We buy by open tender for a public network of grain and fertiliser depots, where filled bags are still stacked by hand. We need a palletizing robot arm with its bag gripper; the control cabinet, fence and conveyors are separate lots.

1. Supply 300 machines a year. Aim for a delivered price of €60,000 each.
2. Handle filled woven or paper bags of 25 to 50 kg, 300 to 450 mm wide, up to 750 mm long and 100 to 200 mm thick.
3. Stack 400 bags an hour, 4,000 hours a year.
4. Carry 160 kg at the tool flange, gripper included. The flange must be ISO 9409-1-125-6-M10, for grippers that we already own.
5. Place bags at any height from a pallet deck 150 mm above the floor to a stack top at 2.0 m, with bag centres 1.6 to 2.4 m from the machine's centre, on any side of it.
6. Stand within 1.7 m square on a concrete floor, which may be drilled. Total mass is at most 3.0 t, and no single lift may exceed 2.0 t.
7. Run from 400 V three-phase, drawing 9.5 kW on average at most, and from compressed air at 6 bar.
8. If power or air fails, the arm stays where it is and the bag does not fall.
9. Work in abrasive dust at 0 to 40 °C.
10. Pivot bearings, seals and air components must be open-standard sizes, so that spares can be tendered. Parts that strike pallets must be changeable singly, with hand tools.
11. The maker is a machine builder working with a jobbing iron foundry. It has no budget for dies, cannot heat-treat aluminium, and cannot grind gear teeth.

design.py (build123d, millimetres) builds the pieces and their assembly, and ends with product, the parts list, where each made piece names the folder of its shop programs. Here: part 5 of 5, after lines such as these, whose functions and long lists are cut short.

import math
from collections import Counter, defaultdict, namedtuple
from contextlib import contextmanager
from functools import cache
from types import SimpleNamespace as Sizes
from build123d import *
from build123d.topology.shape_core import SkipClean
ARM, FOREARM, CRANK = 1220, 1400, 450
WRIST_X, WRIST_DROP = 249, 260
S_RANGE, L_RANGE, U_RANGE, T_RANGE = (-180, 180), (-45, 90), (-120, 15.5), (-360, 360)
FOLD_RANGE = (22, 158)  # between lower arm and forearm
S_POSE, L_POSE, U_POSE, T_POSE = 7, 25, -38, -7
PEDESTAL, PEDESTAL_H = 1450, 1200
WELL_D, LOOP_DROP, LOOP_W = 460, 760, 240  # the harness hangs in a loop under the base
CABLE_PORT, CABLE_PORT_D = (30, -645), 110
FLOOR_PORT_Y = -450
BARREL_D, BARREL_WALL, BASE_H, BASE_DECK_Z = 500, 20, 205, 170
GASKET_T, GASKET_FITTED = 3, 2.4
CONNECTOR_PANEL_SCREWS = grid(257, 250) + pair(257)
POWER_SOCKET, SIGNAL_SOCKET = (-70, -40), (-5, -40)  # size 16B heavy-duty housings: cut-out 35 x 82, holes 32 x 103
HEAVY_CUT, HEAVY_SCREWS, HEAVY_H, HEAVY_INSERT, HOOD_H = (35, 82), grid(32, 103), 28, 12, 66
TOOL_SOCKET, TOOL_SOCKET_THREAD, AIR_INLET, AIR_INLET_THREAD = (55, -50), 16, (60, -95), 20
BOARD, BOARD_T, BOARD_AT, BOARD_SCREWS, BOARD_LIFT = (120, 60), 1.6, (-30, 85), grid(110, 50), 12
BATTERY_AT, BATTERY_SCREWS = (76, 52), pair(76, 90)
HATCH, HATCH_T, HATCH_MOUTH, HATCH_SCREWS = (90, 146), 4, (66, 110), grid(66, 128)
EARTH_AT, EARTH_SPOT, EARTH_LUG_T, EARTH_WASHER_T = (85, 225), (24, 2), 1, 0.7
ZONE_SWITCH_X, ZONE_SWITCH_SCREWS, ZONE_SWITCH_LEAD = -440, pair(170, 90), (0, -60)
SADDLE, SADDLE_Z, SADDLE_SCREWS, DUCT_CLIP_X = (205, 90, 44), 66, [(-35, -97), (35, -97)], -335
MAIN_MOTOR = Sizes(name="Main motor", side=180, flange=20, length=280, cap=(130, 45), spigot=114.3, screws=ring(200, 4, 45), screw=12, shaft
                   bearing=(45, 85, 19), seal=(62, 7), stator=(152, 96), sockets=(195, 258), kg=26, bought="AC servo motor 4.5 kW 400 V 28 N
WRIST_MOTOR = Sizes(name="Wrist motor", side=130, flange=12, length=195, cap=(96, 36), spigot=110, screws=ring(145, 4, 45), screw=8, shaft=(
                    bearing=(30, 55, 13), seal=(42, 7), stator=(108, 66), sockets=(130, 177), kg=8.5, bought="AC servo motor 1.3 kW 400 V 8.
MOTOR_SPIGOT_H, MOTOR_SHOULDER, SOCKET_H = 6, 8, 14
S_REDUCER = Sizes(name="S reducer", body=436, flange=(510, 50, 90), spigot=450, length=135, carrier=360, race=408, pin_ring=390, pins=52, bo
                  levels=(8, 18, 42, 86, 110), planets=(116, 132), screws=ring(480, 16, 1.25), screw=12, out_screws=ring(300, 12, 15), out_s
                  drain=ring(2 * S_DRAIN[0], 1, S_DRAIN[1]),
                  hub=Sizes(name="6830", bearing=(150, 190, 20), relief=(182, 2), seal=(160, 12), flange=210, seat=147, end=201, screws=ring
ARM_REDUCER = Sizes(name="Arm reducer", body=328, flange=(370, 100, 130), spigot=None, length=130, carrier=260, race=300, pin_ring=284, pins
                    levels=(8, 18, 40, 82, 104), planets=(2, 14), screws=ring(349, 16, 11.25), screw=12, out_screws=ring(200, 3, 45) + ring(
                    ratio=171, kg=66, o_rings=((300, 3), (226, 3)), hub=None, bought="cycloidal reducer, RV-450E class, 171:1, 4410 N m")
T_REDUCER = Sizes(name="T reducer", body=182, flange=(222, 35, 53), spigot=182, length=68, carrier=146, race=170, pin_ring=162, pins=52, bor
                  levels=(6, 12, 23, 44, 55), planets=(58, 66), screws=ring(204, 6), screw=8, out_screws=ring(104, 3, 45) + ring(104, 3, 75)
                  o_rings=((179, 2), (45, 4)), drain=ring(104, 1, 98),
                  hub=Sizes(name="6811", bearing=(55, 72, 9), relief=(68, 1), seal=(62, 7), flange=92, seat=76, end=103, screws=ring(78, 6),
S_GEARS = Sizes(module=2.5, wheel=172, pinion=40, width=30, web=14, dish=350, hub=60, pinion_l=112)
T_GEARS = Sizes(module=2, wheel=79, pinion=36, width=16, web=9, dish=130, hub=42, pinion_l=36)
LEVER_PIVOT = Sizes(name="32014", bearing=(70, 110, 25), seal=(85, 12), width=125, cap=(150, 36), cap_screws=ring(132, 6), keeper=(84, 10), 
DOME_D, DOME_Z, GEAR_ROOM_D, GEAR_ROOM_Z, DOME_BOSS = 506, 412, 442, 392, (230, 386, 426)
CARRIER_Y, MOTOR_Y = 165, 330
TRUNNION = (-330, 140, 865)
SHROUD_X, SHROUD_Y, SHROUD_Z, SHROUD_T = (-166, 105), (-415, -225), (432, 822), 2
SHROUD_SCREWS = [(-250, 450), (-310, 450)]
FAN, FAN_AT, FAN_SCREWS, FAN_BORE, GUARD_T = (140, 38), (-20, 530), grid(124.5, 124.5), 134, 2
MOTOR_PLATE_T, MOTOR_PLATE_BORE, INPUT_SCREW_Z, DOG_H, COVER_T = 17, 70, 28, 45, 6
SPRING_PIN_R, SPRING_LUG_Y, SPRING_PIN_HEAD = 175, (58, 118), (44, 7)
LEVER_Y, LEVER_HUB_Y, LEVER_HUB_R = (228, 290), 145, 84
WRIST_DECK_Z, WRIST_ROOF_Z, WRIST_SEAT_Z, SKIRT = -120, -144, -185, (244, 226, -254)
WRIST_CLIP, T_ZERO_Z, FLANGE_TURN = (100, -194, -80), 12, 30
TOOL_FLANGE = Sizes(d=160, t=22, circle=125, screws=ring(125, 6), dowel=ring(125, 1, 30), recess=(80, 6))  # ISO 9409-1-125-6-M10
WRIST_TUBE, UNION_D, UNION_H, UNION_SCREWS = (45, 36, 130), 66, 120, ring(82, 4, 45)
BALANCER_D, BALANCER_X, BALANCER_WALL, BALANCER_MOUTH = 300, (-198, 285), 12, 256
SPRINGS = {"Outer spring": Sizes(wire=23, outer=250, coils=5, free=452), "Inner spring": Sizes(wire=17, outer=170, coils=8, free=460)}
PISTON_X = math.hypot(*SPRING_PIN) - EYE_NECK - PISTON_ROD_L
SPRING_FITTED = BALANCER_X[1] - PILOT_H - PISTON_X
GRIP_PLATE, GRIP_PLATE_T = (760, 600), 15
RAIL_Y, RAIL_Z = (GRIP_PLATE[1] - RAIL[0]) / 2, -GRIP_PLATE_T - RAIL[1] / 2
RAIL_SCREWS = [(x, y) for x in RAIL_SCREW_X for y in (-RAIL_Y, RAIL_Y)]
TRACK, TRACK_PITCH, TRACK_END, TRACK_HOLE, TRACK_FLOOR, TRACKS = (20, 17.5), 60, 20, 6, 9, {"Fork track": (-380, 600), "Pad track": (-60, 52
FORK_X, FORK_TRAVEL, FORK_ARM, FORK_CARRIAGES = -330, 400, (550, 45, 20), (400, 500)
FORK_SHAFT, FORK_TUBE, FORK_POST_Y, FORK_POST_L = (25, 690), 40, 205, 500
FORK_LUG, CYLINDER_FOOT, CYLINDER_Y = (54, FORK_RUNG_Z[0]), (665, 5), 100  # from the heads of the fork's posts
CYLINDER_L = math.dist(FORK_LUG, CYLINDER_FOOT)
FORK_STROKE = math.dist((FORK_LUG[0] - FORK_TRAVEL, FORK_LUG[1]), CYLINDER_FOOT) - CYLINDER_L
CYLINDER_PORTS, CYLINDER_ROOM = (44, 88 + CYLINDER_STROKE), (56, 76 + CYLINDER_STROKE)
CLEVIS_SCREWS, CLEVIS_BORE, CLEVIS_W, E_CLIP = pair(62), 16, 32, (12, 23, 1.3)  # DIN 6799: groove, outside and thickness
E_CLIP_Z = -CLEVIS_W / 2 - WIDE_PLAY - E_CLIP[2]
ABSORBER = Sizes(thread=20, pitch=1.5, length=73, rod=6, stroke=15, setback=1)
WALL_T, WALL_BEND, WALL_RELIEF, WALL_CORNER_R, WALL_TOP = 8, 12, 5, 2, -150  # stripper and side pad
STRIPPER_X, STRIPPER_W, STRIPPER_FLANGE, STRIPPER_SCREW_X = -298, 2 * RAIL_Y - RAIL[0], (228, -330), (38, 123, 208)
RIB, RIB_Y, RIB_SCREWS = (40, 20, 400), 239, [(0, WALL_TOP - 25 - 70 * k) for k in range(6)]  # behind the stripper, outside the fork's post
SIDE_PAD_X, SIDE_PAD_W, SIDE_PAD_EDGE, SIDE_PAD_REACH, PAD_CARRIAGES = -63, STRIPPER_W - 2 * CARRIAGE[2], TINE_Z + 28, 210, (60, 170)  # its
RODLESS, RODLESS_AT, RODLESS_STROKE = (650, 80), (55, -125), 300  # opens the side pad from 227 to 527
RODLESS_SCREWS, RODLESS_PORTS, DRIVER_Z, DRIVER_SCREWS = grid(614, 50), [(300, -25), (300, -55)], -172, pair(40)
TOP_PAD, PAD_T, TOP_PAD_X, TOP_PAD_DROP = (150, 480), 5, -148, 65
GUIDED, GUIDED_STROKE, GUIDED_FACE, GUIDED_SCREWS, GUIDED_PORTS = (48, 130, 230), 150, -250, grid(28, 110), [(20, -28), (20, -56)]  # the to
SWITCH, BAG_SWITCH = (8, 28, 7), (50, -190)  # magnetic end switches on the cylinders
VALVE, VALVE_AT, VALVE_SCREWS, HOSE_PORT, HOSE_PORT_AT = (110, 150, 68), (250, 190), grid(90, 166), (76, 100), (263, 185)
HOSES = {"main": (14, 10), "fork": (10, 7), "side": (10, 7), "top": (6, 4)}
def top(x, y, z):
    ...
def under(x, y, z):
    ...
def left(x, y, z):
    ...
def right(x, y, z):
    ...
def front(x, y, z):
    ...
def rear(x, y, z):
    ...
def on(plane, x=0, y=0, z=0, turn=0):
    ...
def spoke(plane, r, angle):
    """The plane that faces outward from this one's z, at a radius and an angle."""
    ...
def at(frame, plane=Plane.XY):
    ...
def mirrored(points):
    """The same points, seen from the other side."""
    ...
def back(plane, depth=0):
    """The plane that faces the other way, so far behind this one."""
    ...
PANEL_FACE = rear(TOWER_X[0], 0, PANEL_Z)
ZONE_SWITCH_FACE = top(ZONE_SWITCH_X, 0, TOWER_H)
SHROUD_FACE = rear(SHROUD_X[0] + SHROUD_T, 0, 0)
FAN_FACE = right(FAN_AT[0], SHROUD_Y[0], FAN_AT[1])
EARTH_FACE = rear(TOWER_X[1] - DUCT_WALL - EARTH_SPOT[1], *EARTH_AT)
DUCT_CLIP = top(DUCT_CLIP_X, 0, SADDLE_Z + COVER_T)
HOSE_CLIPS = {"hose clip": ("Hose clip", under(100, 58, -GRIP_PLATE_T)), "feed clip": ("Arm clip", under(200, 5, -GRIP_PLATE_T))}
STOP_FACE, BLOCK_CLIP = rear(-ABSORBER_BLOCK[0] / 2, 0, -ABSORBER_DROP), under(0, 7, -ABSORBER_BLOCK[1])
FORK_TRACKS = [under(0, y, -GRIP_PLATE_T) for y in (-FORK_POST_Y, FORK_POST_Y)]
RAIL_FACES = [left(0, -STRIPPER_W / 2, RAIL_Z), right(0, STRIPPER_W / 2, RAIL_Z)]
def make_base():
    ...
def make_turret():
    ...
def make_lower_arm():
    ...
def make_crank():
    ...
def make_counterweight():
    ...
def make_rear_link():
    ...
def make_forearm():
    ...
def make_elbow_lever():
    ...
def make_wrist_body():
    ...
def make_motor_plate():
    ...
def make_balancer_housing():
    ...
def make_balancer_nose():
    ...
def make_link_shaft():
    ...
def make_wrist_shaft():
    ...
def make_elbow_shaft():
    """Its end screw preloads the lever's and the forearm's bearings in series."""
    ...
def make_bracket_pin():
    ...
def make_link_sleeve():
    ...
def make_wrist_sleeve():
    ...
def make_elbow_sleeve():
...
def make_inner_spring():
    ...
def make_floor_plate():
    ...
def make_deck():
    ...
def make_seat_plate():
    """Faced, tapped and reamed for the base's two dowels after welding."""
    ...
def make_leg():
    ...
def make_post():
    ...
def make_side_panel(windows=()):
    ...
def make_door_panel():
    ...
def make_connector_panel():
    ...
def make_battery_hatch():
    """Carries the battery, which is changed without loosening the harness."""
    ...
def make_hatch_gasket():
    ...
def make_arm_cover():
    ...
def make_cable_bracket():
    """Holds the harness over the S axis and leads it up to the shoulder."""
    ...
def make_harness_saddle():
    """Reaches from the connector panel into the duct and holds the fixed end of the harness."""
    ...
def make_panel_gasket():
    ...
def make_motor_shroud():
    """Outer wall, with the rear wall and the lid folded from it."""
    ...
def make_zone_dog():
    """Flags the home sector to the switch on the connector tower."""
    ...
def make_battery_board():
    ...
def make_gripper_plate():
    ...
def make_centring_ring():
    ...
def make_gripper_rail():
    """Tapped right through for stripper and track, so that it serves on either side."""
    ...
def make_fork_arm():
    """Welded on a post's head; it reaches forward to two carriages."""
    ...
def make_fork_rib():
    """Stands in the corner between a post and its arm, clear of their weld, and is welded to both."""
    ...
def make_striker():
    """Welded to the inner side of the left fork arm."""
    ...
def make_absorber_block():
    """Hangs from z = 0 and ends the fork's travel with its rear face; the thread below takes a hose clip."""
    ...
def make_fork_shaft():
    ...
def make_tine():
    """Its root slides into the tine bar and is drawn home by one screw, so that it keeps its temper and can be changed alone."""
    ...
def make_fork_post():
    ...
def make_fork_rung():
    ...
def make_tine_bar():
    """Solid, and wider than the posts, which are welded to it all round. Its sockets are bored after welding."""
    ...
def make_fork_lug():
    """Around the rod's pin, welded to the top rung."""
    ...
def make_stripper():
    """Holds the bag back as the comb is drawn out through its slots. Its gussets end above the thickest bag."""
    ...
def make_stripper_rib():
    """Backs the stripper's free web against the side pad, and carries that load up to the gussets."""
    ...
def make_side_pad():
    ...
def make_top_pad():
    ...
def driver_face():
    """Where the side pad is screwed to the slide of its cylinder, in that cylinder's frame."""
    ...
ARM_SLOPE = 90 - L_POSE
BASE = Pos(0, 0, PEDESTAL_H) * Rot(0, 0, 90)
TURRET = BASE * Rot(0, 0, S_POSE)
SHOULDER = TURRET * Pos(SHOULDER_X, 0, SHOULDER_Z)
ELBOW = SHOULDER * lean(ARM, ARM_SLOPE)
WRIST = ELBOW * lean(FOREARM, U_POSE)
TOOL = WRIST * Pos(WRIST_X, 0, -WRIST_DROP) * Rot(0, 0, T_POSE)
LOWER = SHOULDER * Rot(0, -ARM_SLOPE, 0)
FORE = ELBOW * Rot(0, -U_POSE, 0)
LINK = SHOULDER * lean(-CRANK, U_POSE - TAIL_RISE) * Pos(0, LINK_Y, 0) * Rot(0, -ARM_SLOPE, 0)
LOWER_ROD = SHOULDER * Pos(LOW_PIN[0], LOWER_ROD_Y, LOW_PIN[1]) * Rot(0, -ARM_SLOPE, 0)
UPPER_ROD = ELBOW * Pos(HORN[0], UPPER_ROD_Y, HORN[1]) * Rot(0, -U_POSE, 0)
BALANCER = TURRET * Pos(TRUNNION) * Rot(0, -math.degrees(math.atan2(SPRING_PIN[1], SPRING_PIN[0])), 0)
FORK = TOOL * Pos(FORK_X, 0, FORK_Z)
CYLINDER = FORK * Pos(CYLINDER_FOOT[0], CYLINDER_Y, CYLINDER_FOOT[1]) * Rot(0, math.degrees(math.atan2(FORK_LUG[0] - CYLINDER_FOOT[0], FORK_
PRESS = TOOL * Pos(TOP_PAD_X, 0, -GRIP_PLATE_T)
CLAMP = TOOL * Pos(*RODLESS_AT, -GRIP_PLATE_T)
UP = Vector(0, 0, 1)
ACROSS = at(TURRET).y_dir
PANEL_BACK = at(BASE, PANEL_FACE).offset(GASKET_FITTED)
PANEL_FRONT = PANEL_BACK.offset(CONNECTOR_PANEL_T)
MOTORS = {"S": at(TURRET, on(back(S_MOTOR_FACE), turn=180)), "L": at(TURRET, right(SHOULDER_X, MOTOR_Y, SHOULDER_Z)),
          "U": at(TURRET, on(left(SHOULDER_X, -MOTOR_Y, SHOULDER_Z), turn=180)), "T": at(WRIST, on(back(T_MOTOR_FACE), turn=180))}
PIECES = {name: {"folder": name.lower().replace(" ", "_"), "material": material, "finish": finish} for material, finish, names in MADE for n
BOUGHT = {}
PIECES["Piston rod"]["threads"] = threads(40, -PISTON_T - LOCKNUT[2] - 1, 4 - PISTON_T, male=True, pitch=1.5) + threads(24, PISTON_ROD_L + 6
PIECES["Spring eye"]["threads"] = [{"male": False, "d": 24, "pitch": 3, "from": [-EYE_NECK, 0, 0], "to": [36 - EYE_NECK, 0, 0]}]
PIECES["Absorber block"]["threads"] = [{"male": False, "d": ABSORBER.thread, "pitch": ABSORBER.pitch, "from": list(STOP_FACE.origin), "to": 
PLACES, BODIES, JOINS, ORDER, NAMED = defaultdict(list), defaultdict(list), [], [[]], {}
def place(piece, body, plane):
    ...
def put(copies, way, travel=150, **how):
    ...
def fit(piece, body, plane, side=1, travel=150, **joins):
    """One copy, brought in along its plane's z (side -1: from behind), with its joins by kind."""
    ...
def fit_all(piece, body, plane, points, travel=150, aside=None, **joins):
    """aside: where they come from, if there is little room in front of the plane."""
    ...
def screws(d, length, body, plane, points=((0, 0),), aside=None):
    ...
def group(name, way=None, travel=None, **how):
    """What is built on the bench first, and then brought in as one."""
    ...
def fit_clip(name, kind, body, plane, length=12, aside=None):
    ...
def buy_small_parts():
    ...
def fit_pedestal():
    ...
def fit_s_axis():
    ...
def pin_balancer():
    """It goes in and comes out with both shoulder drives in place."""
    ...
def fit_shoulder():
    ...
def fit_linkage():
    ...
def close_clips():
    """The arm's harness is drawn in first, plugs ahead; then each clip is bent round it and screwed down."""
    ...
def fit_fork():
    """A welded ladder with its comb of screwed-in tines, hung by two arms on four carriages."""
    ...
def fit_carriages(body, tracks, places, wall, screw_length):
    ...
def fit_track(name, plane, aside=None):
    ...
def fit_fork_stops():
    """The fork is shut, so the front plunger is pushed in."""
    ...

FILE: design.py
def fit_gripper():
    face, below, foot = at(TOOL), at(TOOL, under(0, 0, -GRIP_PLATE_T)), at(FORK, top(CYLINDER_FOOT[0], CYLINDER_Y, CYLINDER_FOOT[1]))
    sides = [at(TOOL, side) for side in RAIL_FACES]
    with group("gripper", -UP, 200):
        plate = fit("Gripper plate", "tool", face)
        fit("Centring ring", "tool", face, press=plate)
        fit("Dowel", "tool", on(face, TOOL_FLANGE.circle / 2, 0, -9), press=plate)
        fit("Valve block", "tool", on(face, *VALVE_AT))
        screws(6, 16, "tool", on(face, *VALVE_AT, 6), VALVE_SCREWS)
        for track in FORK_TRACKS:
            fit_track("Fork track", at(TOOL, track))
        put([place("Rodless barrel", "tool", at(CLAMP)), place("Rodless slide", "side pad", at(CLAMP))], -UP)
        screws(8, 30, "tool", on(face, *RODLESS_AT), RODLESS_SCREWS)
        fit("Clevis foot", "tool", foot, -1, 300)
        screws(8, 16, "tool", on(below, FORK_X + CYLINDER_FOOT[0], -CYLINDER_Y, 5), CLEVIS_SCREWS)
        put([place("Guided body", "tool", at(PRESS)), place("Guided slide", "top pad", at(PRESS))], -UP, 300)
        screws(8, 30, "tool", on(face, TOP_PAD_X), GUIDED_SCREWS)
        with group("stripper", -UP, 400):
            fit("Stripper", "tool", on(face, STRIPPER_X))
            for y in (-RIB_Y, RIB_Y):
                fit("Stripper rib", "tool", on(face, STRIPPER_X, y), -face.x_dir)
                fit_all("Sunk screw M6x20", "tool", at(TOOL, front(STRIPPER_X + WALL_T, y, 0)), RIB_SCREWS)
            for side, y in zip(sides, (-RAIL_Y, RAIL_Y)):
                fit("Gripper rail", "tool", on(face, 0, y, RAIL_Z), -side.z_dir)
                screws(10, 30, "tool", on(side, STRIPPER_X, 0, WALL_T), [(x, 0) for x in STRIPPER_SCREW_X])
                fit_track("Pad track", side, [side.z_dir * TRACK[1], UP * 100])
        screws(8, 30, "tool", face, RAIL_SCREWS)
        pad = at(PRESS, under(0, 0, GUIDED_FACE - TOP_PAD_DROP))
        fit_all("Pad spacer", "top pad", pad.offset(-TOP_PAD_DROP), GUIDED_SCREWS, 400)
        fit("Top pad", "top pad", pad, travel=400)
        screws(8, 80, "top pad", pad.offset(PAD_T), GUIDED_SCREWS, UP * -400)
        cylinder = [place("Cylinder barrel", "fork barrel", at(CYLINDER)), place("Cylinder rod", "fork rod", at(CYLINDER))]
        put(cylinder, at(CYLINDER).z_dir, 800)
        with group("fork", -face.x_dir, 650):
            fit_fork()
        for z, body in ((0, "tool"), (CYLINDER_L, "fork rod")):
            pin = at(CYLINDER, right(0, 0, z))
            fit("Clevis pin", body, pin, travel=60)
            fit("Pin clip", body, pin.offset(E_CLIP_Z), -pin.x_dir, 25)
        fit_fork_stops()
    screws(10, 30, "tool", on(below, turn=FLANGE_TURN), TOOL_FLANGE.screws, face.x_dir * 300 - UP * 400)
    with group("side pad", face.x_dir, 600):
        fit("Side pad", "side pad", on(face, SIDE_PAD_X))
        fit_carriages("side pad", [on(side, SIDE_PAD_X) for side in sides], PAD_CARRIAGES, WALL_T, 14)
    screws(8, 25, "side pad", at(CLAMP, driver_face()).offset(WALL_T), DRIVER_SCREWS)
    for name, (kind, seat) in HOSE_CLIPS.items():
        fit_clip(name, kind, "tool", at(TOOL, seat))
    fit_clip("fork clip", "Hose clip", "tool", at(PLACES["Absorber block"][0], BLOCK_CLIP))


def fit_electrics():
    inside = back(on(PANEL_BACK, *BOARD_AT))
    switch = at(BASE, ZONE_SWITCH_FACE)
    fit("Zone switch", "base", switch, PANEL_BACK.z_dir)
    screws(6, 16, "base", switch.offset(6), ZONE_SWITCH_SCREWS)
    lug = at(BASE, EARTH_FACE).offset(EARTH_LUG_T)
    fit("Earth washer", "base", lug, travel=200)
    NAMED["earth screw"] = screws(6, 12, "base", lug.offset(EARTH_WASHER_T), aside=PANEL_BACK.z_dir * 200)[0]  # set dry
    fit("Panel gasket", "base", at(BASE, PANEL_FACE))
    with group("connector panel", PANEL_BACK.z_dir, 300):
        fit("Connector panel", "base", PANEL_BACK)
        for spot in (POWER_SOCKET, SIGNAL_SOCKET):
            fit("Heavy socket", "base", on(PANEL_FRONT, *spot))
            screws(4, 10, "base", on(PANEL_FRONT, *spot, 4), HEAVY_SCREWS)
        fit("Tool socket", "base", on(PANEL_FRONT, *TOOL_SOCKET))
        fit("Air inlet", "base", on(PANEL_FRONT, *AIR_INLET))
        for nut, spot in (("Panel nut", TOOL_SOCKET), ("Inlet nut", AIR_INLET)):
            fit(nut, "base", back(on(PANEL_BACK, *spot)), travel=250)
        fit("Harness saddle", "base", at(BASE), -PANEL_BACK.z_dir)
        screws(6, 12, "base", back(PANEL_BACK, COVER_T), mirrored(SADDLE_SCREWS), PANEL_BACK.z_dir * -250)
        fit_clip("duct clip", "Trunk clip", "base", at(BASE, DUCT_CLIP), 8)
        fit_all("Spacer", "base", inside, BOARD_SCREWS)
        fit("Battery board", "base", inside.offset(BOARD_LIFT))
        screws(3, 8, "base", inside.offset(BOARD_LIFT + BOARD_T), BOARD_SCREWS)
        hatch = on(PANEL_FRONT, *BATTERY_AT, GASKET_FITTED)
        fit("Hatch gasket", "base", hatch.offset(-GASKET_FITTED))
        with group("battery hatch", hatch.z_dir, 100):
            fit("Battery hatch", "base", hatch)
            fit("Battery", "base", back(hatch))
            screws(4, 6, "base", back(hatch, 2), BATTERY_SCREWS)
        screws(4, 12, "base", hatch.offset(HATCH_T), HATCH_SCREWS)
    screws(6, 20, "base", PANEL_FRONT, CONNECTOR_PANEL_SCREWS)
    for k, spot in enumerate((POWER_SOCKET, SIGNAL_SOCKET), 1):
        fit("Heavy plug", "base", on(PANEL_FRONT, *spot, HEAVY_H), press=f"Heavy socket-{k}")  # held by the socket's two locking levers
    fan = at(TURRET, FAN_FACE)
    with group("shroud", -ACROSS, 300):
        fit("Motor shroud", "turret", at(TURRET))
        fit("Fan", "turret", fan.offset(-SHROUD_T), -1)
        fit("Fan guard", "turret", fan)
        fit("Fan guard", "turret", back(fan, SHROUD_T + FAN[1]))
        screws(4, 50, "turret", fan.offset(GUARD_T), FAN_SCREWS)
        fit_all("Nut M4", "turret", back(fan, SHROUD_T + FAN[1] + GUARD_T), FAN_SCREWS, 200)
    screws(6, 12, "turret", at(TURRET, SHROUD_FACE).offset(SHROUD_T), [(-y, z) for y, z in SHROUD_SCREWS])


def copies(name, shape=None):
    return [location * (BOUGHT[name] if shape is None else shape) for location in PLACES[name]]


# ======== Motion ========
def spot(frame, x=0, y=0, z=0):
    return list((frame * Pos(x, y, z)).position)


def hinge(name, on_body, moves, where, axis=ACROSS, span=None, **more):
    return {"name": name, "type": "hinge", "on": on_body, "moves": moves, "at": list(where), "axis": list(axis), **({"range": list(span)} if span else {}), **more}


def slide(name, on_body, moves, where, axis, span):
    return {**hinge(name, on_body, moves, where, axis, span), "type": "slide"}


def from_pose(span, pose):
    return [end - pose for end in span]

def joints():
    # L and U each reach both ends of their range with the other near mid travel; the controller keeps the arms 30 to 158 degrees apart, off their buffers.
    # The passive joints have no stops of their own: their ranges are what the driven ones ask of them
    l_span, u_span, fold = from_pose(L_RANGE, L_POSE), from_pose(U_RANGE, U_POSE), from_pose(FOLD_RANGE, 180 - ARM_SLOPE + U_POSE)
    plungers = from_pose((0, ABSORBER.stroke), ABSORBER.setback), (0, ABSORBER.stroke)
    found = [hinge("S", "base", "turret", spot(BASE, z=BASE_H + 60), UP, from_pose(S_RANGE, S_POSE)),
             hinge("L", "turret", "lower arm", spot(SHOULDER, y=CARRIER_Y + 60), ACROSS, l_span, after={"U": -sum(L_RANGE) / 2 - U_POSE}),
             hinge("U", "turret", "crank", spot(SHOULDER, y=-CARRIER_Y - 60), -ACROSS, u_span, after={"L": -sum(U_RANGE) / 2 - L_POSE}),
             hinge("elbow", "lower arm", "forearm", spot(ELBOW), -ACROSS, fold),
             hinge("link foot", "crank", "rear link", spot(LINK), ACROSS, fold),
             hinge("lever", "lower arm", "lever", spot(ELBOW, y=LEVER_HUB_Y + LEVER_PIVOT.width / 2), -ACROSS, l_span),
             hinge("lower rod", "turret", "lower rod", spot(LOWER_ROD), ACROSS, l_span),
             hinge("wrist", "forearm", "wrist", spot(WRIST), ACROSS, u_span),
             hinge("upper rod", "lever", "upper rod", spot(UPPER_ROD), -ACROSS, u_span),
             hinge("T", "wrist", "tool", spot(TOOL, z=50), UP, from_pose(T_RANGE, T_POSE)),
             hinge("trunnion", "turret", "balancer", spot(BALANCER), ACROSS, (-10, 26)),
             slide("piston", "balancer", "piston", spot(BALANCER, BALANCER_X[1] + 50), at(BALANCER).x_dir, (-27, 182)),
             slide("top pad", "tool", "top pad", spot(PRESS, z=-150), -UP, (0, GUIDED_STROKE)),
             slide("side pad", "tool", "side pad", spot(TOOL, SIDE_PAD_X + PAD_CARRIAGES[0], STRIPPER_W / 2 - TRACK[1] / 2, RAIL_Z), at(TOOL).x_dir, (0, RODLESS_STROKE)),
             hinge("fork barrel", "tool", "fork barrel", spot(CYLINDER), at(FORK).y_dir, (0, 2)),
             slide("fork", "fork barrel", "fork rod", spot(CYLINDER, z=CYLINDER_ROOM[1]), at(CYLINDER).z_dir, (0, FORK_STROKE)),
             slide("comb", "tool", "fork", spot(TOOL, FORK_X + FORK_CARRIAGES[0], FORK_POST_Y, -GRIP_PLATE_T - TRACK[1] / 2), -at(TOOL).x_dir, (0, FORK_TRAVEL)),
             *(slide(f"{name} plunger", "tool", f"{name} plunger", body.position, -at(TOOL).x_dir, span) for name, body, span in zip(("shut", "open"), PLACES["Absorber body"], plungers)),
             hinge("S gear", "turret", "S gear", spot(BASE, z=DOME_BOSS[1]), UP), hinge("T gear", "wrist", "T gear", spot(WRIST, WRIST_X, 0, WRIST_ROOF_Z), UP)]
    found += [hinge(f"{axis} rotor", "wrist" if axis == "T" else "turret", f"{axis} rotor", face.origin, {"L": ACROSS, "U": -ACROSS}.get(axis, UP)) for axis, face in MOTORS.items()]
    return found


def loops():
    closed = [("rear link", "forearm", LINK * Pos(ARM, 0, 0)), ("lower rod", "lever", LOWER_ROD * Pos(ARM, 0, 0)), ("upper rod", "wrist", UPPER_ROD * Pos(FOREARM, 0, 0)),
              ("piston", "lower arm", LOWER * Pos(0, TRUNNION[1], SPRING_PIN_R)), ("fork rod", "fork", CYLINDER * Pos(0, 0, CYLINDER_L))]
    return [{"between": [a, b], "at": spot(frame), "axis": list(at(frame).y_dir)} for a, b, frame in closed]


def couples():
    found = [{"follows": f"{axis} rotor", "drive": axis, "ratio": ARM_REDUCER.ratio, "between": [NAMED[axis, "input gear"], NAMED[axis, "eccentric"]], "unit": True} for axis in "LU"]
    for axis, reducer, gears, sense in (("S", S_REDUCER, S_GEARS, -1), ("T", T_REDUCER, T_GEARS, 1)):
        found += [{"follows": f"{axis} gear", "drive": axis, "ratio": sense * reducer.ratio, "between": [NAMED[axis, "input gear"], NAMED[axis, "eccentric"]], "unit": True},
                  {"follows": f"{axis} rotor", "drive": f"{axis} gear", "ratio": -gears.wheel / gears.pinion, "between": [NAMED[axis, "pinion"], NAMED[axis, "gear"]]}]
    return found


def drives():
    """Motor torque (28 and 70 N m; wrist 8.3 and 21) times ratio, at 80 per cent; the cylinders at 6 bar.

    With gripper and 160 kg, weight asks at most 6150 N m of L, 3450 with the balancer's help, and 3600 N m of U.
    At full slew a 50 kg bag pulls 940 N: the side pad presses with 1180, and along the open ends friction of 0.3 holds 1140.
    """
    ratings = {"S": (3590, 8990, 140), "L": (3830, 9570, 140), "U": (3830, 9570, 140), "T": (470, 1190, 305)}
    found = [{"joint": axis, "by": [NAMED[axis, "stator"], NAMED[axis, "rotor"]], "rated": rated, "peak": peak, "speed": speed, "brake": True} for axis, (rated, peak, speed) in ratings.items()]
    cylinders = {"fork": ("Cylinder barrel-1", "Cylinder rod-1", 990, 1180, 800), "side pad": ("Rodless barrel-1", "Rodless slide-1", 1000, 1180, 600), "top pad": ("Guided body-1", "Guided slide-1", 360, 480, 400)}
    return found + [{"joint": joint, "by": by, "rated": rated, "peak": peak, "speed": speed} for joint, (*by, rated, peak, speed) in cylinders.items()]


def show():
    """Take a bag off the rollers, carry it over the pallet and let it go. Comb and pads draw their air in turn."""
    def move(s, l, u, t, fork, pad, side, seconds):
        return {"move": {"S": s, "L": l, "U": u, "T": t, "fork": fork * FORK_STROKE, "top pad": pad * GUIDED_STROKE, "side pad": side * RODLESS_STROKE}, "seconds": seconds}

    pick, drop = (-100, 15, -10, 100), (85, 30, -8, -90)
    return [move(-50, -25, 25, 45, 1, 0, 0, 0.9), move(*pick, 1, 0, 1, 1), move(*pick, 0, 0, 1, 0.6), move(*pick, 0, 0.7, 0.6, 0.4), move(-50, -30, 30, 0, 0, 0.7, 0.6, 1),
            move(*drop, 0, 0.7, 0.6, 1.4), move(*drop, 1, 0.7, 0.6, 0.6), move(*drop, 1, 1, 1, 0.3), move(0, 0, 0, 0, 0, 0, 0, 1.1)]


# ======== Wiring. The controller has its own cabinet, to which the three cables through the floor plate lead. ========
# Motor power: 400 V from four servo amplifiers, 17 A (42 A peak) to S, L and U and 4.6 A (12 A peak) to T, with earth, by the power socket; S, L and U take its 40 A contacts.
# Brakes: 24 V, 1 A each, from four outputs of the brake board, by the power socket. Fan: 24 V, 0.5 A, by the power socket.
# Encoders: 5 V, 0.4 A, and four serial pairs, by the signal socket and the battery board, which adds 3.6 V from the battery. FG carries their screens through.
# Zone switch: 24 V, 0.05 A, to a safety input, by the signal socket.
# Gripper: 24 V, 0.4 A, six outputs to the valves, and four inputs from the pressure switch and the cylinders' end switches, by the tool socket and the slip ring.
# Each 24 V and 5 V rail has its fuse in the cabinet. The base has its own earth screw, and each motor its earth core.
# The cell's stop buttons open the cabinet's two contactors, which cut motor power and brake supply; the valves keep their state.
ENCODER_BUS = ["+5V", "0V", *(f"{axis}_D{line}" for axis in "SLUT" for line in "PN"), "BAT_SENSE", "FG"]
END_SWITCHES = {"shut switch": "FORK_IS_SHUT", "open switch": "FORK_IS_OPEN", "bag switch": "NO_BAG"}
TOOL_NETS = ["TOOL_24V", "TOOL_0V", "FORK_OPEN", "FORK_SHUT", "TOP_DOWN", "TOP_UP", "SIDE_IN", "SIDE_OUT", "AIR_OK", *END_SWITCHES.values()]
CORE_COLOURS = ["white", "brown", "green", "yellow", "grey", "pink", "blue", "red", "black", "violet", "orange", "turquoise"]
# Free lengths, by the hold or end that each stretch leads to.
FREE = {"encoders": 140, "power": 160, "turret clip": 2560, "turret": 91, "left side": 435, "right side": 275, "riser clip": 160, "shoulder clip": 187, "cover clip": 790, "elbow clip": 710,
        "root clip": 435, "tip clip": 1065, "wrist clip": 300, "wrist": 35, "T motor": 160, "T encoder": 190, "slip ring": 235, "U motor": 405, "U encoder": 455, "S motor": 270,
        "S encoder": 305, "fan": 175, "L motor": 235, "L encoder": 300, "S board": 120, "L board": 120, "U board": 120, "T board": 120, "bus plug": 155, "cell plug": 150, "zone contacts": 275,
        "air": 146, "duct clip": 56, "union": 225, "feed clip": 365, "valve plug": 320, "valve inlet": 330, "manifold": 75, "shut switch plug": 61, "open switch plug": 57, "bag switch plug": 61,
        "fork clip": 125, "fork A": 95, "fork B": 350, "shut switch": 80, "open switch": 280, "side A": 325, "side B": 325, "hose clip": 295, "top A": 230, "top B": 230, "bag switch": 315,
        "Power cable": 1470, "Signal cable": 1440, "Tool cable": 1405, "Air supply": 1405, "tool": 155, "earth contact": 240}


def encoder_nets(axis):
    return ["+5V", "0V", f"{axis}_DP", f"{axis}_DN", "VBAT", "0V", "FG"]


def end(copy, by, plane, **more):
    return {"on": copy, "by": by, "at": list(plane.origin), "out": list(plane.z_dir), "row": list(plane.x_dir), **more}


def contacts(copy, plane, count, columns, pitch):
    """Contacts in rows on the back of a connector's insert, screwed unless the caller says otherwise."""
    rows = math.ceil(count / columns)
    pins = {str(k + 1): list(on(plane, pitch * (k % columns - (columns - 1) / 2), pitch * (k // columns - (rows - 1) / 2)).origin) for k in range(count)}
    return end(copy, "screw", plane, pins=pins)


def clip(name):
    copy, plane = NAMED[name]
    return {"by": copy, "at": list(plane.origin), "along": list(plane.x_dir), "after": {"duct clip": "@connector panel", "cover clip": "@arm cover"}.get(name, copy)}


def breakout(frame, where, along):
    return {"at": spot(frame, *where), "along": list((Vector(spot(frame, *along)) - frame.position).normalized())}


def run(*way, cover=None):
    """Ends and holds by name, with the points between them where the fitter leads the bundle."""
    via = []
    for k, item in enumerate(way):
        following = next((name for name in way[k + 1:] if isinstance(name, str)), None)
        via += [item, FREE.get(following, 0)] if isinstance(item, str) and following else [item]
    return {"via": via, "cover": cover} if cover else via


def cores(nets, amps):
    """Pin to pin; FG is the screen's drain wire."""
    return [[net, str(k + 1), str(k + 1), *(("screen", 0) if net == "FG" else (CORE_COLOURS[k], amps))] for k, net in enumerate(nets)]


def hose(kind, start, to):
    d, bore = HOSES[kind]
    return {"kind": f"PU hose {d}x{bore}", "d": d, "from": start, "to": to}


def behind_panel(where, depth, shift=0):
    return back(on(PANEL_FRONT, where[0], where[1] + shift), depth)


def arm_harness():
    ends = {"tool": {**contacts("Tool socket-1", behind_panel(TOOL_SOCKET, 10), len(TOOL_NETS), 4, 2.8), "by": "solder"}, "air": end("Air inlet-1", "fitting", behind_panel(AIR_INLET, 16)),
            "fan": end("Fan-1", "Micro-Fit 2", at(TURRET, front(FAN_AT[0] + FAN[0] / 2, SHROUD_Y[0] + 25, FAN_AT[1]))),
            "slip ring": end("Union body-1", "M12 12", at(WRIST, rear(WRIST_X - UNION_D / 2, 0, -35))), "union": end("Union body-1", "fitting", at(WRIST, spoke(top(WRIST_X, 0, -70), UNION_D / 2, 200)))}
    powered = [("fan", "2x0.5 robot cable", 4.8, [("FAN_24V", "red", 0.5), ("FAN_0V", "blue", 0.5)])]
    cables = [{"kind": "12x0.14 robot cable", "d": 5.8, "from": "tool", "to": "slip ring", "cores": cores(TOOL_NETS, 0.4)}, hose("main", "air", "union")]
    for k, (axis, face) in enumerate(MOTORS.items()):
        motor, size, d, amps = (WRIST_MOTOR, 0.75, 7.5, 4.6) if axis == "T" else (MAIN_MOTOR, 4, 12.5, 17)
        exits = {"S": [-face.x_dir] * 2, "T": [face.z_dir, face.x_dir]}.get(axis, [face.z_dir, -at(TURRET).x_dir])
        for name, plug, z, way in zip(("motor", "encoder"), ("M23 6", "M17 7"), motor.sockets, exits):
            ends[f"{axis} {name}"] = end(NAMED[axis, "housing"], plug, at(face.location, right(0, -motor.side / 2 - SOCKET_H, -z)), exit=list(way), row=list(way.cross(face.y_dir)))
        ends[f"{axis} board"] = {"board": "Battery board-1", "ref": f"J{k + 2}", "keyed": "axis letter on housing and board"}
        # In the order of the M23 5+PE power insert, whose third position is the leading earth contact, bonded to shell and motor frame.
        leads = [(f"{axis}_U", "black", amps), (f"{axis}_V", "brown", amps), ("PE", "green-yellow", 0),
                 (f"{axis}_BRAKE", "red 0.5 mm2", 1), (f"{axis}_BRAKE_0V", "blue 0.5 mm2", 1), (f"{axis}_W", "grey", amps)]
        powered.append((f"{axis} motor", f"6x{size} 600 V robot torsion cable", d, leads))
        cables.append({"kind": "6x0.25 screened twisted-pair robot cable", "d": 6.1, "from": f"{axis} board", "to": f"{axis} encoder", "cores": cores(encoder_nets(axis), 0.1)})
    used = 0
    for to, kind, d, leads in powered:
        cables.append({"kind": kind, "d": d, "from": "power", "to": to, "cores": [[net, str(used + pin), str(pin), *core] for pin, (net, *core) in enumerate(leads, 1)]})
        used += len(leads)
    ends["power"] = contacts("Heavy socket-1", behind_panel(POWER_SOCKET, HEAVY_INSERT), used, 4, 7)
    holds = {name: clip(name) for name in ("duct clip", "turret clip", "riser clip", "shoulder clip", "cover clip", "elbow clip", "root clip", "tip clip", "wrist clip")}
    holds |= {"tower": breakout(BASE, (-390, 0, 100), (1, -0.1, -0.3)), "encoders": breakout(BASE, (-435, 25, 215), (0, 0, -1)), "turret": breakout(TURRET, (25, -5, 545), (0.6, 0, 1)),
              "left side": breakout(TURRET, (170, 370, 630), (0.5, 1, 0.3)), "right side": breakout(TURRET, (85, -250, 575), (0, -1, 0.2)), "wrist": breakout(WRIST, (135, -205.5, WRIST_CLIP[2]), (1, 0, 0))}
    # 1.22 m of the trunk hang on the S axis, so that half a turn twists it by 150 degrees a metre.
    loop = [(-230, 82), (-140, -20), (-LOOP_W, -LOOP_DROP / 2), (-LOOP_W, -LOOP_DROP), (-LOOP_W / 2, -LOOP_DROP - LOOP_W / 2), (0, -LOOP_DROP), (0, 0)]
    runs = [*(run("tower", name) for name in ("tool", "air", "encoders")), *(run("tower", name, cover="sleeve") for name in ("power", "duct clip")), *(run("encoders", f"{axis} board") for axis in "SLUT"),
            run("duct clip", *(spot(BASE, x, 0, z) for x, z in loop), "turret clip", "turret", cover="braid"),
            run("turret", spot(TURRET, 100, 130, 600), spot(TURRET, 120, 270, 610), "left side", cover="spiral"), run("left side", "L motor"), run("left side", "L encoder"),
            run("turret", spot(TURRET, 80, -110, 580), "right side", cover="spiral"), run("right side", spot(TURRET, 200, -380, 620), "U motor"),
            run("right side", spot(TURRET, 140, -380, 600), spot(TURRET, 180, -540, 700), "U encoder"),
            run("right side", spot(TURRET, 75, -350, 640), "S motor"), run("right side", spot(TURRET, 75, -335, 690), "S encoder"), run("right side", "fan"),
            run("turret", "riser clip", "shoulder clip", spot(LOWER, 30), spot(LOWER, 300), "cover clip", spot(LOWER, 900, -30, 25), spot(LOWER, 1040, -125, 35), spot(LOWER, 1140, -168, 85), "elbow clip",
                spot(FORE, 130, -160, 60), "root clip", spot(FORE, 480, -72, 110), spot(FORE, 820, 0, 72), spot(FORE, 1170, -60, 24), "tip clip",
                spot(FORE, FOREARM + 10, -165, -30), "wrist clip", cover="braid"),
            run("wrist clip", "wrist"), run("wrist", "T motor"), run("wrist", "T encoder"),
            run("wrist", spot(WRIST, 165, -100, -45), "slip ring"), run("wrist", spot(WRIST, 165, -100, -75), "union")]
    return {"name": "Arm", "after": "Rod cap-4", "ends": ends, "holds": holds, "runs": runs, "cables": cables}


def tower_harnesses():
    board = {"board": "Battery board-1"}
    bus = {"name": "Encoder bus", "after": "Hatch gasket-1", "runs": [run("bus", "bus plug")],
           "ends": {"bus": contacts("Heavy socket-2", behind_panel(SIGNAL_SOCKET, HEAVY_INSERT, 22), len(ENCODER_BUS), 4, 7), "bus plug": {**board, "ref": "J1"}},
           "cables": [{"kind": "12x0.14 screened twisted-pair cable", "d": 6.6, "from": "bus", "to": "bus plug", "cores": cores(ENCODER_BUS, 0.4)}]}
    battery = {"name": "Battery lead", "after": "@battery hatch", "runs": [run("cell", "cell plug", cover="twisted")],
               "ends": {"cell": end("Battery-1", "lead", behind_panel(BATTERY_AT, 22 - GASKET_FITTED, 20)), "cell plug": {**board, "ref": "J6"}},
               "wires": [["CELL_A", "cell.1", "cell plug.1", "AWG24 red", 0.01], ["0V", "cell.2", "cell plug.2", "AWG24 black", 0.01]]}
    zone = {"name": "Zone switch lead", "after": "Panel gasket-1", "runs": [run("switch", spot(BASE, -445, -40, 200), "zone contacts")],
            "ends": {"switch": end("Zone switch-1", "lead", back(at(BASE, on(ZONE_SWITCH_FACE, *ZONE_SWITCH_LEAD)))), "zone contacts": contacts("Heavy socket-2", behind_panel(SIGNAL_SOCKET, HEAVY_INSERT, -20), 3, 3, 7)},
            "cables": [{"kind": "3x0.34 cable", "d": 4.5, "from": "switch", "to": "zone contacts", "cores": cores(["ZONE_24V", "ZONE_0V", "ZONE_HOME"], 0.05)}]}
    wall = at(BASE, EARTH_FACE)
    earth = {"name": "Earth lead", "after": "Panel gasket-1", "runs": [run("earth ring", "earth contact")],
             "ends": {"earth ring": end(NAMED["earth screw"], "ring M6", Plane(wall.origin, x_dir=wall.z_dir, z_dir=UP)),
                      "earth contact": end("Heavy socket-1", "ferrule", behind_panel(POWER_SOCKET, HEAVY_INSERT, 35))},
             "wires": [["PE", "earth ring.1", "earth contact.1", "4 mm2 green-yellow"]]}
    return [bus, battery, zone, earth]


def site_lead(name, plug, lane, cable):
    """From the connector panel down through the deck, and on through the floor plate into the floor duct; lane: its place in both ports."""
    x = CABLE_PORT[0] + lane[0]
    return {"name": name, "ends": {"panel": plug, name: {"by": "open", "at": [x, FLOOR_PORT_Y + lane[1], 0], "out": [0, 0, 1]}},
            "runs": [run("panel", [x, CABLE_PORT[1] + lane[1], PEDESTAL_H - 60], name)], "cables": [{**cable, "from": "panel", "to": name}]}


def site_leads():
    power, signal = (end(f"Heavy socket-{k}", "heavy-duty", on(PANEL_FRONT, *socket, HEAVY_H + HOOD_H), drawn=f"Heavy plug-{k}", keyed="coding pins") for k, socket in ((1, POWER_SOCKET), (2, SIGNAL_SOCKET)))
    return [site_lead("Power cable", power, (-25, -25), {"kind": "ready-made motor and brake cable", "d": 24, "amps": 17}),
            site_lead("Signal cable", signal, (5, -30), {"kind": "ready-made encoder cable", "d": 11, "amps": 0.5}),
            site_lead("Tool cable", end("Tool socket-1", "M12 12", on(PANEL_FRONT, *TOOL_SOCKET, 19)), (-5, 25), {"kind": "ready-made tool signal cable", "d": 6, "amps": 0.4}),
            site_lead("Air supply", end("Air inlet-1", "fitting", on(PANEL_FRONT, *AIR_INLET, 26)), (28, 12), hose("main", "panel", "Air supply"))]


def gripper_harnesses():
    outlet = at(TOOL, under(*HOSE_PORT_AT, 0))
    feed = {"name": "Gripper feed", "after": "@side pad", "holds": {"feed clip": clip("feed clip")},
            "ends": {"rotor": end("Union rotor-1", "lead", at(TOOL, under(0, 0, WRIST_DROP + WRIST_DECK_Z - 20))),
                     "valve plug": end("Valve block-1", "M12 12", on(outlet, 0, 28)), "valve inlet": end("Valve block-1", "fitting", on(outlet, -24, 28))},
            "runs": [run("rotor", spot(TOOL, -5, 0, 10), spot(TOOL, 70, 2, -60), "feed clip"), run("feed clip", spot(TOOL, 285, 90, -135), "valve plug"), run("feed clip", spot(TOOL, 262, 90, -125), "valve inlet")],
            "cables": [{"kind": "12x0.14 cable", "d": 5.8, "from": "rotor", "to": "valve plug", "cores": cores(TOOL_NETS, 0.4)}, hose("main", "rotor", "valve inlet")]}
    ports = {f"fork {k}": end("Cylinder barrel-1", "fitting", at(CYLINDER, left(0, 40, z))) for k, z in zip("AB", CYLINDER_PORTS)}
    ports |= {f"top {k}": end("Guided body-1", "fitting", at(PRESS, front(GUIDED[0] / 2 + 12, *p))) for k, p in zip("AB", GUIDED_PORTS)}
    ports |= {f"side {k}": end("Rodless barrel-1", "fitting", at(CLAMP, left(x, RODLESS[1] / 2 + 12, z))) for k, (x, z) in zip("AB", RODLESS_PORTS)}
    switches = {"shut switch": end("Cylinder barrel-1", "lead", at(CYLINDER, top(0, 31, CYLINDER_ROOM[0] + 30))), "open switch": end("Cylinder barrel-1", "lead", at(CYLINDER, under(0, 31, CYLINDER_ROOM[1] - 30))),
                "bag switch": end("Guided body-1", "lead", at(PRESS, top(GUIDED[0] / 2 + 4, BAG_SWITCH[0], BAG_SWITCH[1] + SWITCH[1] / 2)))}
    plugs = {f"{name} plug": end("Valve block-1", "M8 3", on(outlet, x, -36), keyed="marker sleeves") for name, x in zip(switches, (10, -8, -26))}
    valves = {"valves": end("Valve block-1", "fitting", on(outlet, -8, -8)), "fork valve": end("Valve block-1", "fitting", on(outlet, 28, -8))}
    ways = {"fork A": ["fork valve"], "shut switch": ["manifold"], "fork B": ["fork clip"], "open switch": ["fork clip"],
            "side A": ["manifold", spot(TOOL, 285, 100, -115)], "side B": ["manifold", spot(TOOL, 290, 100, -125)],
            **{name: ["hose clip", spot(TOOL, 0, 45, -45)] for name in ("top A", "top B", "bag switch")}}
    hoses = {"name": "Gripper hoses", "after": "@side pad", "ends": {**valves, **ports, **switches, **plugs},
             "holds": {"hose clip": clip("hose clip"), "fork clip": clip("fork clip"), "manifold": breakout(TOOL, (HOSE_PORT_AT[0] - 8, HOSE_PORT_AT[1] + 8, -75), (0, 0, -1))},
             "runs": [run("valves", "manifold"), *(run("manifold", name) for name in (*plugs, "fork clip")), run("manifold", spot(TOOL, 205, 100, -125), "hose clip"), *(run(*way, name) for name, way in ways.items())],
             "cables": [hose(port.split()[0], "fork valve" if port == "fork A" else "valves", port) for port in ports]}
    for name, net in END_SWITCHES.items():
        leads = [["TOOL_24V", "1", "1", "brown", 0.02], ["TOOL_0V", "2", "3", "blue", 0.02], [net, "3", "4", "black", 0.01]]
        hoses["cables"].append({"kind": "3x0.14 cable", "d": 3.5, "from": name, "to": f"{name} plug", "cores": leads})
    return [feed, hoses]


def harnesses():
    return [arm_harness(), *tower_harnesses(), *gripper_harnesses(), *site_leads()]


if __name__ == "__main__":
    buy_small_parts()
    fit_pedestal()
    fit_s_axis()
    fit_shoulder()
    pin_balancer()
    fit_linkage()
    close_clips()
    fit_electrics()
    fit_gripper()
    assembly = Compound(children=[
        *copies("Floor plate", make_floor_plate()),  # Floor plate
        *copies("Leg", make_leg()),  # Leg
        *copies("Post", make_post()),  # Post
        *copies("Deck", make_deck()),  # Deck
        *copies("Seat plate", make_seat_plate()),  # Seat plate
        *copies("Side panel", make_side_panel()),  # Side panel
        *copies("Door panel", make_door_panel()),  # Door panel
        *copies("Turret", make_turret()),  # Turret
        *copies("S gear", make_s_gear()),  # S gear
        *copies("Base", make_base()),  # Base
        *copies("Cable sleeve", make_cable_sleeve()),  # Cable sleeve
        *copies("S pinion", make_s_pinion()),  # S pinion
        *copies("Keeper", make_keeper()),  # Keeper
        *copies("Cable bracket", make_cable_bracket()),  # Cable bracket
        *copies("Zone dog", make_zone_dog()),  # Zone dog
        *copies("Lower arm", make_lower_arm()),  # Lower arm
        *copies("Arm cover", make_arm_cover()),  # Arm cover
        *copies("Crank", make_crank()),  # Crank
        *copies("Spring pin", make_spring_pin()),  # Spring pin
        *copies("Balancer housing", make_balancer_housing()),  # Balancer housing
        *copies("Piston rod", make_piston_rod()),  # Piston rod
        *copies("Piston", make_piston()),  # Piston
        *copies("Outer spring", make_outer_spring()),  # Outer spring
        *copies("Inner spring", make_inner_spring()),  # Inner spring
        *copies("Balancer nose", make_balancer_nose()),  # Balancer nose
        *copies("End cover", make_end_cover()),  # End cover
        *copies("Guide rod", make_guide_rod()),  # Guide rod
        *copies("Spring eye", make_spring_eye()),  # Spring eye
        *copies("Trunnion", make_trunnion()),  # Trunnion
        *copies("Stop block", make_stop_block()),  # Stop block
        *copies("Motor plate", make_motor_plate()),  # Motor plate
        *copies("Forearm", make_forearm()),  # Forearm
        *copies("Elbow shaft", make_elbow_shaft()),  # Elbow shaft
        *copies("Elbow sleeve", make_elbow_sleeve()),  # Elbow sleeve
        *copies("Rear link", make_rear_link()),  # Rear link
        *copies("Link shaft", make_link_shaft()),  # Link shaft
        *copies("Link sleeve", make_link_sleeve()),  # Link sleeve
        *copies("Counterweight", make_counterweight()),  # Counterweight
        *copies("Wrist body", make_wrist_body()),  # Wrist body
        *copies("T gear", make_t_gear()),  # T gear
        *copies("Tool flange", make_tool_flange()),  # Tool flange
        *copies("Wrist tube", make_wrist_tube()),  # Wrist tube
        *copies("T pinion", make_t_pinion()),  # T pinion
        *copies("Pinion keeper", make_pinion_keeper()),  # Pinion keeper
        *copies("Rod pin", make_rod_pin()),  # Rod pin
        *copies("Wrist shaft", make_wrist_shaft()),  # Wrist shaft
        *copies("Wrist sleeve", make_wrist_sleeve()),  # Wrist sleeve
        *copies("Elbow lever", make_elbow_lever()),  # Elbow lever
        *copies("Upper rod", make_upper_rod()),  # Upper rod
        *copies("Rod eye", make_rod_eye()),  # Rod eye
        *copies("Rod cap", make_rod_cap()),  # Rod cap
        *copies("Lever keeper", make_lever_keeper()),  # Lever keeper
        *copies("Lever cap", make_lever_cap()),  # Lever cap
        *copies("Lower rod", make_lower_rod()),  # Lower rod
        *copies("Bracket pin", make_bracket_pin()),  # Bracket pin
        *copies("Panel gasket", make_panel_gasket()),  # Panel gasket
        *copies("Connector panel", make_connector_panel()),  # Connector panel
        *copies("Harness saddle", make_harness_saddle()),  # Harness saddle
        *copies("Battery board", make_battery_board()),  # Battery board
        *copies("Hatch gasket", make_hatch_gasket()),  # Hatch gasket
        *copies("Battery hatch", make_battery_hatch()),  # Battery hatch
        *copies("Motor shroud", make_motor_shroud()),  # Motor shroud
        *copies("Gripper plate", make_gripper_plate()),  # Gripper plate
        *copies("Centring ring", make_centring_ring()),  # Centring ring
        *copies("Fork post", make_fork_post()),  # Fork post
        *copies("Fork shaft", make_fork_shaft()),  # Fork shaft
        *copies("Fork rung", make_fork_rung()),  # Fork rung
        *copies("Fork lug", make_fork_lug()),  # Fork lug
        *copies("Tine bar", make_tine_bar()),  # Tine bar
        *copies("Tine", make_tine()),  # Tine
        *copies("Gripper rail", make_gripper_rail()),  # Gripper rail
        *copies("Fork arm", make_fork_arm()),  # Fork arm
        *copies("Stripper", make_stripper()),  # Stripper
        *copies("Top pad", make_top_pad()),  # Top pad
        *copies("Side pad", make_side_pad()),  # Side pad
        *copies("Spring spacer", make_spring_spacer()),  # Spring spacer
        *copies("Striker", make_striker()),  # Striker
        *copies("Absorber block", make_absorber_block()),  # Absorber block
        *copies("Stripper rib", make_stripper_rib()),  # Stripper rib
        *copies("Fork rib", make_fork_rib()),  # Fork rib
        *copies("Absorber body"),  # Absorber body
        *copies("Absorber nut"),  # Absorber nut
        *copies("Absorber plunger"),  # Absorber plunger
        *copies("Air inlet"),  # Air inlet
        *copies("Arm clip"),  # Arm clip
        *copies("Arm reducer carrier"),  # Arm reducer carrier
        *copies("Arm reducer case"),  # Arm reducer case
        *copies("Arm reducer disc"),  # Arm reducer disc
        *copies("Arm reducer eccentric"),  # Arm reducer eccentric
        *copies("Arm reducer input gear"),  # Arm reducer input gear
        *copies("Arm reducer lip seal"),  # Arm reducer lip seal
        *copies("Arm reducer main bearing"),  # Arm reducer main bearing
        *copies("Base dowel"),  # Base dowel
        *copies("Battery"),  # Battery
        *copies("Bearing 2207 inner"),  # Bearing 2207 inner
        *copies("Bearing 2207 outer"),  # Bearing 2207 outer
        *copies("Bearing 6020 inner"),  # Bearing 6020 inner
        *copies("Bearing 6020 outer"),  # Bearing 6020 outer
        *copies("Bearing 6811 inner"),  # Bearing 6811 inner
        *copies("Bearing 6811 outer"),  # Bearing 6811 outer
        *copies("Bearing 6830 inner"),  # Bearing 6830 inner
        *copies("Bearing 6830 outer"),  # Bearing 6830 outer
        *copies("Bearing 32007 inner"),  # Bearing 32007 inner
        *copies("Bearing 32007 outer"),  # Bearing 32007 outer
        *copies("Bearing 32010 inner"),  # Bearing 32010 inner
        *copies("Bearing 32010 outer"),  # Bearing 32010 outer
        *copies("Bearing 32014 inner"),  # Bearing 32014 inner
        *copies("Bearing 32014 outer"),  # Bearing 32014 outer
        *copies("Bearing 32018 inner"),  # Bearing 32018 inner
        *copies("Bearing 32018 outer"),  # Bearing 32018 outer
        *copies("Bearing GE35 inner"),  # Bearing GE35 inner
        *copies("Bearing GE35 outer"),  # Bearing GE35 outer
        *copies("Bolt M12x25"),  # Bolt M12x25
        *copies("Buffer"),  # Buffer
        *copies("Carriage"),  # Carriage
        *copies("Clevis foot"),  # Clevis foot
        *copies("Clevis pin"),  # Clevis pin
        *copies("Clip spacer"),  # Clip spacer

        *copies("Cylinder barrel"),  # Cylinder barrel
        *copies("Cylinder rod"),  # Cylinder rod
        *copies("Dowel"),  # Dowel
        *copies("Drain plug"),  # Drain plug
        *copies("Earth washer"),  # Earth washer
        *copies("Edge guard"),  # Edge guard
        *copies("End buffer"),  # End buffer
        *copies("Eye bolt"),  # Eye bolt
        *copies("Fan"),  # Fan
        *copies("Fan guard"),  # Fan guard
        *copies("Fork track"),  # Fork track
        *copies("Grease nipple"),  # Grease nipple
        *copies("Grommet"),  # Grommet
        *copies("Guide bush"),  # Guide bush
        *copies("Guided body"),  # Guided body
        *copies("Guided slide"),  # Guided slide
        *copies("Handle"),  # Handle
        *copies("Heavy plug"),  # Heavy plug
        *copies("Heavy socket"),  # Heavy socket
        *copies("Hose clip"),  # Hose clip
        *copies("Inlet nut"),  # Inlet nut
        *copies("Locknut"),  # Locknut
        *copies("Main motor bearing"),  # Main motor bearing
        *copies("Main motor brake"),  # Main motor brake
        *copies("Main motor encoder"),  # Main motor encoder
        *copies("Main motor housing"),  # Main motor housing
        *copies("Main motor lip seal"),  # Main motor lip seal
        *copies("Main motor rotor"),  # Main motor rotor
        *copies("Main motor spigot ring"),  # Main motor spigot ring
        *copies("Main motor stator"),  # Main motor stator
        *copies("Nose bush"),  # Nose bush
        *copies("Nut M4"),  # Nut M4
        *copies("O-ring 10x2"),  # O-ring 10x2
        *copies("O-ring 45x4"),  # O-ring 45x4
        *copies("O-ring 130x6"),  # O-ring 130x6
        *copies("O-ring 179x2"),  # O-ring 179x2
        *copies("O-ring 226x3"),  # O-ring 226x3
        *copies("O-ring 300x3"),  # O-ring 300x3
        *copies("O-ring 444x4"),  # O-ring 444x4
        *copies("Pad spacer"),  # Pad spacer
        *copies("Pad track"),  # Pad track
        *copies("Panel nut"),  # Panel nut
        *copies("Pin clip"),  # Pin clip
        *copies("Rodless barrel"),  # Rodless barrel
        *copies("Rodless slide"),  # Rodless slide
        *copies("S reducer carrier"),  # S reducer carrier
        *copies("S reducer case"),  # S reducer case
        *copies("S reducer disc"),  # S reducer disc
        *copies("S reducer eccentric"),  # S reducer eccentric
        *copies("S reducer input bearing"),  # S reducer input bearing
        *copies("S reducer input gear"),  # S reducer input gear
        *copies("S reducer lip seal"),  # S reducer lip seal
        *copies("S reducer main bearing"),  # S reducer main bearing
        *copies("Screw M3x8"),  # Screw M3x8
        *copies("Screw M4x6"),  # Screw M4x6
        *copies("Screw M4x10"),  # Screw M4x10
        *copies("Screw M4x12"),  # Screw M4x12
        *copies("Screw M4x50"),  # Screw M4x50
        *copies("Screw M5x14"),  # Screw M5x14
        *copies("Screw M5x16"),  # Screw M5x16
        *copies("Screw M5x20"),  # Screw M5x20
        *copies("Screw M5x25"),  # Screw M5x25
        *copies("Screw M6x8"),  # Screw M6x8
        *copies("Screw M6x12"),  # Screw M6x12
        *copies("Screw M6x16"),  # Screw M6x16
        *copies("Screw M6x20"),  # Screw M6x20
        *copies("Screw M6x25"),  # Screw M6x25
        *copies("Screw M8x16"),  # Screw M8x16
        *copies("Screw M8x20"),  # Screw M8x20
        *copies("Screw M8x25"),  # Screw M8x25
        *copies("Screw M8x30"),  # Screw M8x30
        *copies("Screw M8x35"),  # Screw M8x35
        *copies("Screw M8x80"),  # Screw M8x80
        *copies("Screw M10x20"),  # Screw M10x20
        *copies("Screw M10x30"),  # Screw M10x30
        *copies("Screw M10x35"),  # Screw M10x35
        *copies("Screw M10x60"),  # Screw M10x60
        *copies("Screw M12x25"),  # Screw M12x25
        *copies("Screw M12x40"),  # Screw M12x40
        *copies("Screw M12x60"),  # Screw M12x60
        *copies("Screw M12x70"),  # Screw M12x70
        *copies("Screw M12x80"),  # Screw M12x80
        *copies("Screw M12x100"),  # Screw M12x100
        *copies("Screw M16x40"),  # Screw M16x40
        *copies("Screw M16x60"),  # Screw M16x60
        *copies("Screw M16x70"),  # Screw M16x70
        *copies("Screw M16x130"),  # Screw M16x130
        *copies("Screw M20x45"),  # Screw M20x45
        *copies("Screw M20x80"),  # Screw M20x80
        *copies("Seal 45x62"),  # Seal 45x62
        *copies("Seal 45x72"),  # Seal 45x72
        *copies("Seal 60x90"),  # Seal 60x90
        *copies("Seal 85x120"),  # Seal 85x120
        *copies("Seal 100x150"),  # Seal 100x150
        *copies("Seal 130x160"),  # Seal 130x160
        *copies("Shim 25x35"),  # Shim 25x35
        *copies("Shim 40x50"),  # Shim 40x50
        *copies("Shim 56x70"),  # Shim 56x70
        *copies("Spacer"),  # Spacer
        *copies("Sunk screw M6x20"),  # Sunk screw M6x20
        *copies("T reducer carrier"),  # T reducer carrier
        *copies("T reducer case"),  # T reducer case
        *copies("T reducer disc"),  # T reducer disc
        *copies("T reducer eccentric"),  # T reducer eccentric
        *copies("T reducer input bearing"),  # T reducer input bearing
        *copies("T reducer input gear"),  # T reducer input gear
        *copies("T reducer lip seal"),  # T reducer lip seal
        *copies("T reducer main bearing"),  # T reducer main bearing
        *copies("Tool socket"),  # Tool socket
        *copies("Trunk clip"),  # Trunk clip
        *copies("Union body"),  # Union body
        *copies("Union rotor"),  # Union rotor
        *copies("Valve block"),  # Valve block
        *copies("Washer M20"),  # Washer M20
        *copies("Wiper"),  # Wiper
        *copies("Wrist motor bearing"),  # Wrist motor bearing
        *copies("Wrist motor brake"),  # Wrist motor brake
        *copies("Wrist motor encoder"),  # Wrist motor encoder
        *copies("Wrist motor housing"),  # Wrist motor housing
        *copies("Wrist motor lip seal"),  # Wrist motor lip seal
        *copies("Wrist motor rotor"),  # Wrist motor rotor
        *copies("Wrist motor spigot ring"),  # Wrist motor spigot ring
        *copies("Wrist motor stator"),  # Wrist motor stator
        *copies("Zone switch"),  # Zone switch
    ])
    product = {
        "name": "Four-axis bag palletizing robot, 160 kg",
        "yearly": 300,
        "pieces": PIECES,
        "bodies": BODIES,
        "joins": JOINS,
        "joints": joints(),
        "stops": [{"joint": "fork", "at": stroke, "between": ["Striker-1", f"Absorber block-{k}"]} for k, stroke in ((1, 0), (2, FORK_STROKE))],
        "followers": [{"joint": f"{name} plunger", "between": [f"Absorber plunger-{k}", "Striker-1"], "toward": way} for k, name, way in ((1, "shut", 1), (2, "open", -1))],
        "loops": loops(),
        "couples": couples(),
        "drives": drives(),
        "springs": [{"copy": f"{name}-1", "from": ["balancer", spot(BALANCER, PISTON_X + SPRING_FITTED)], "to": ["piston", spot(BALANCER, PISTON_X)]} for name in SPRINGS],
        "tools": [{"on": "Tool flange-1", "at": spot(TOOL), "payload_kg": 160}],  # the gripper counts as part of it
        "harnesses": harnesses(),
        "order": ORDER[0],
        "show": show(),
        "stands": False,
        "mounted": ["Floor plate-1"],  # by twelve M20 floor anchors, which belong to the site
        # Mass: 1700 kg for the arm, and an estimate of 820 for the pedestal and 100 for the gripper.
        "spec": {"grams": 2620000, "volts": 400, "watts": 9500, "mates": [["Tool flange-1", "PCD 125"]]},
    }
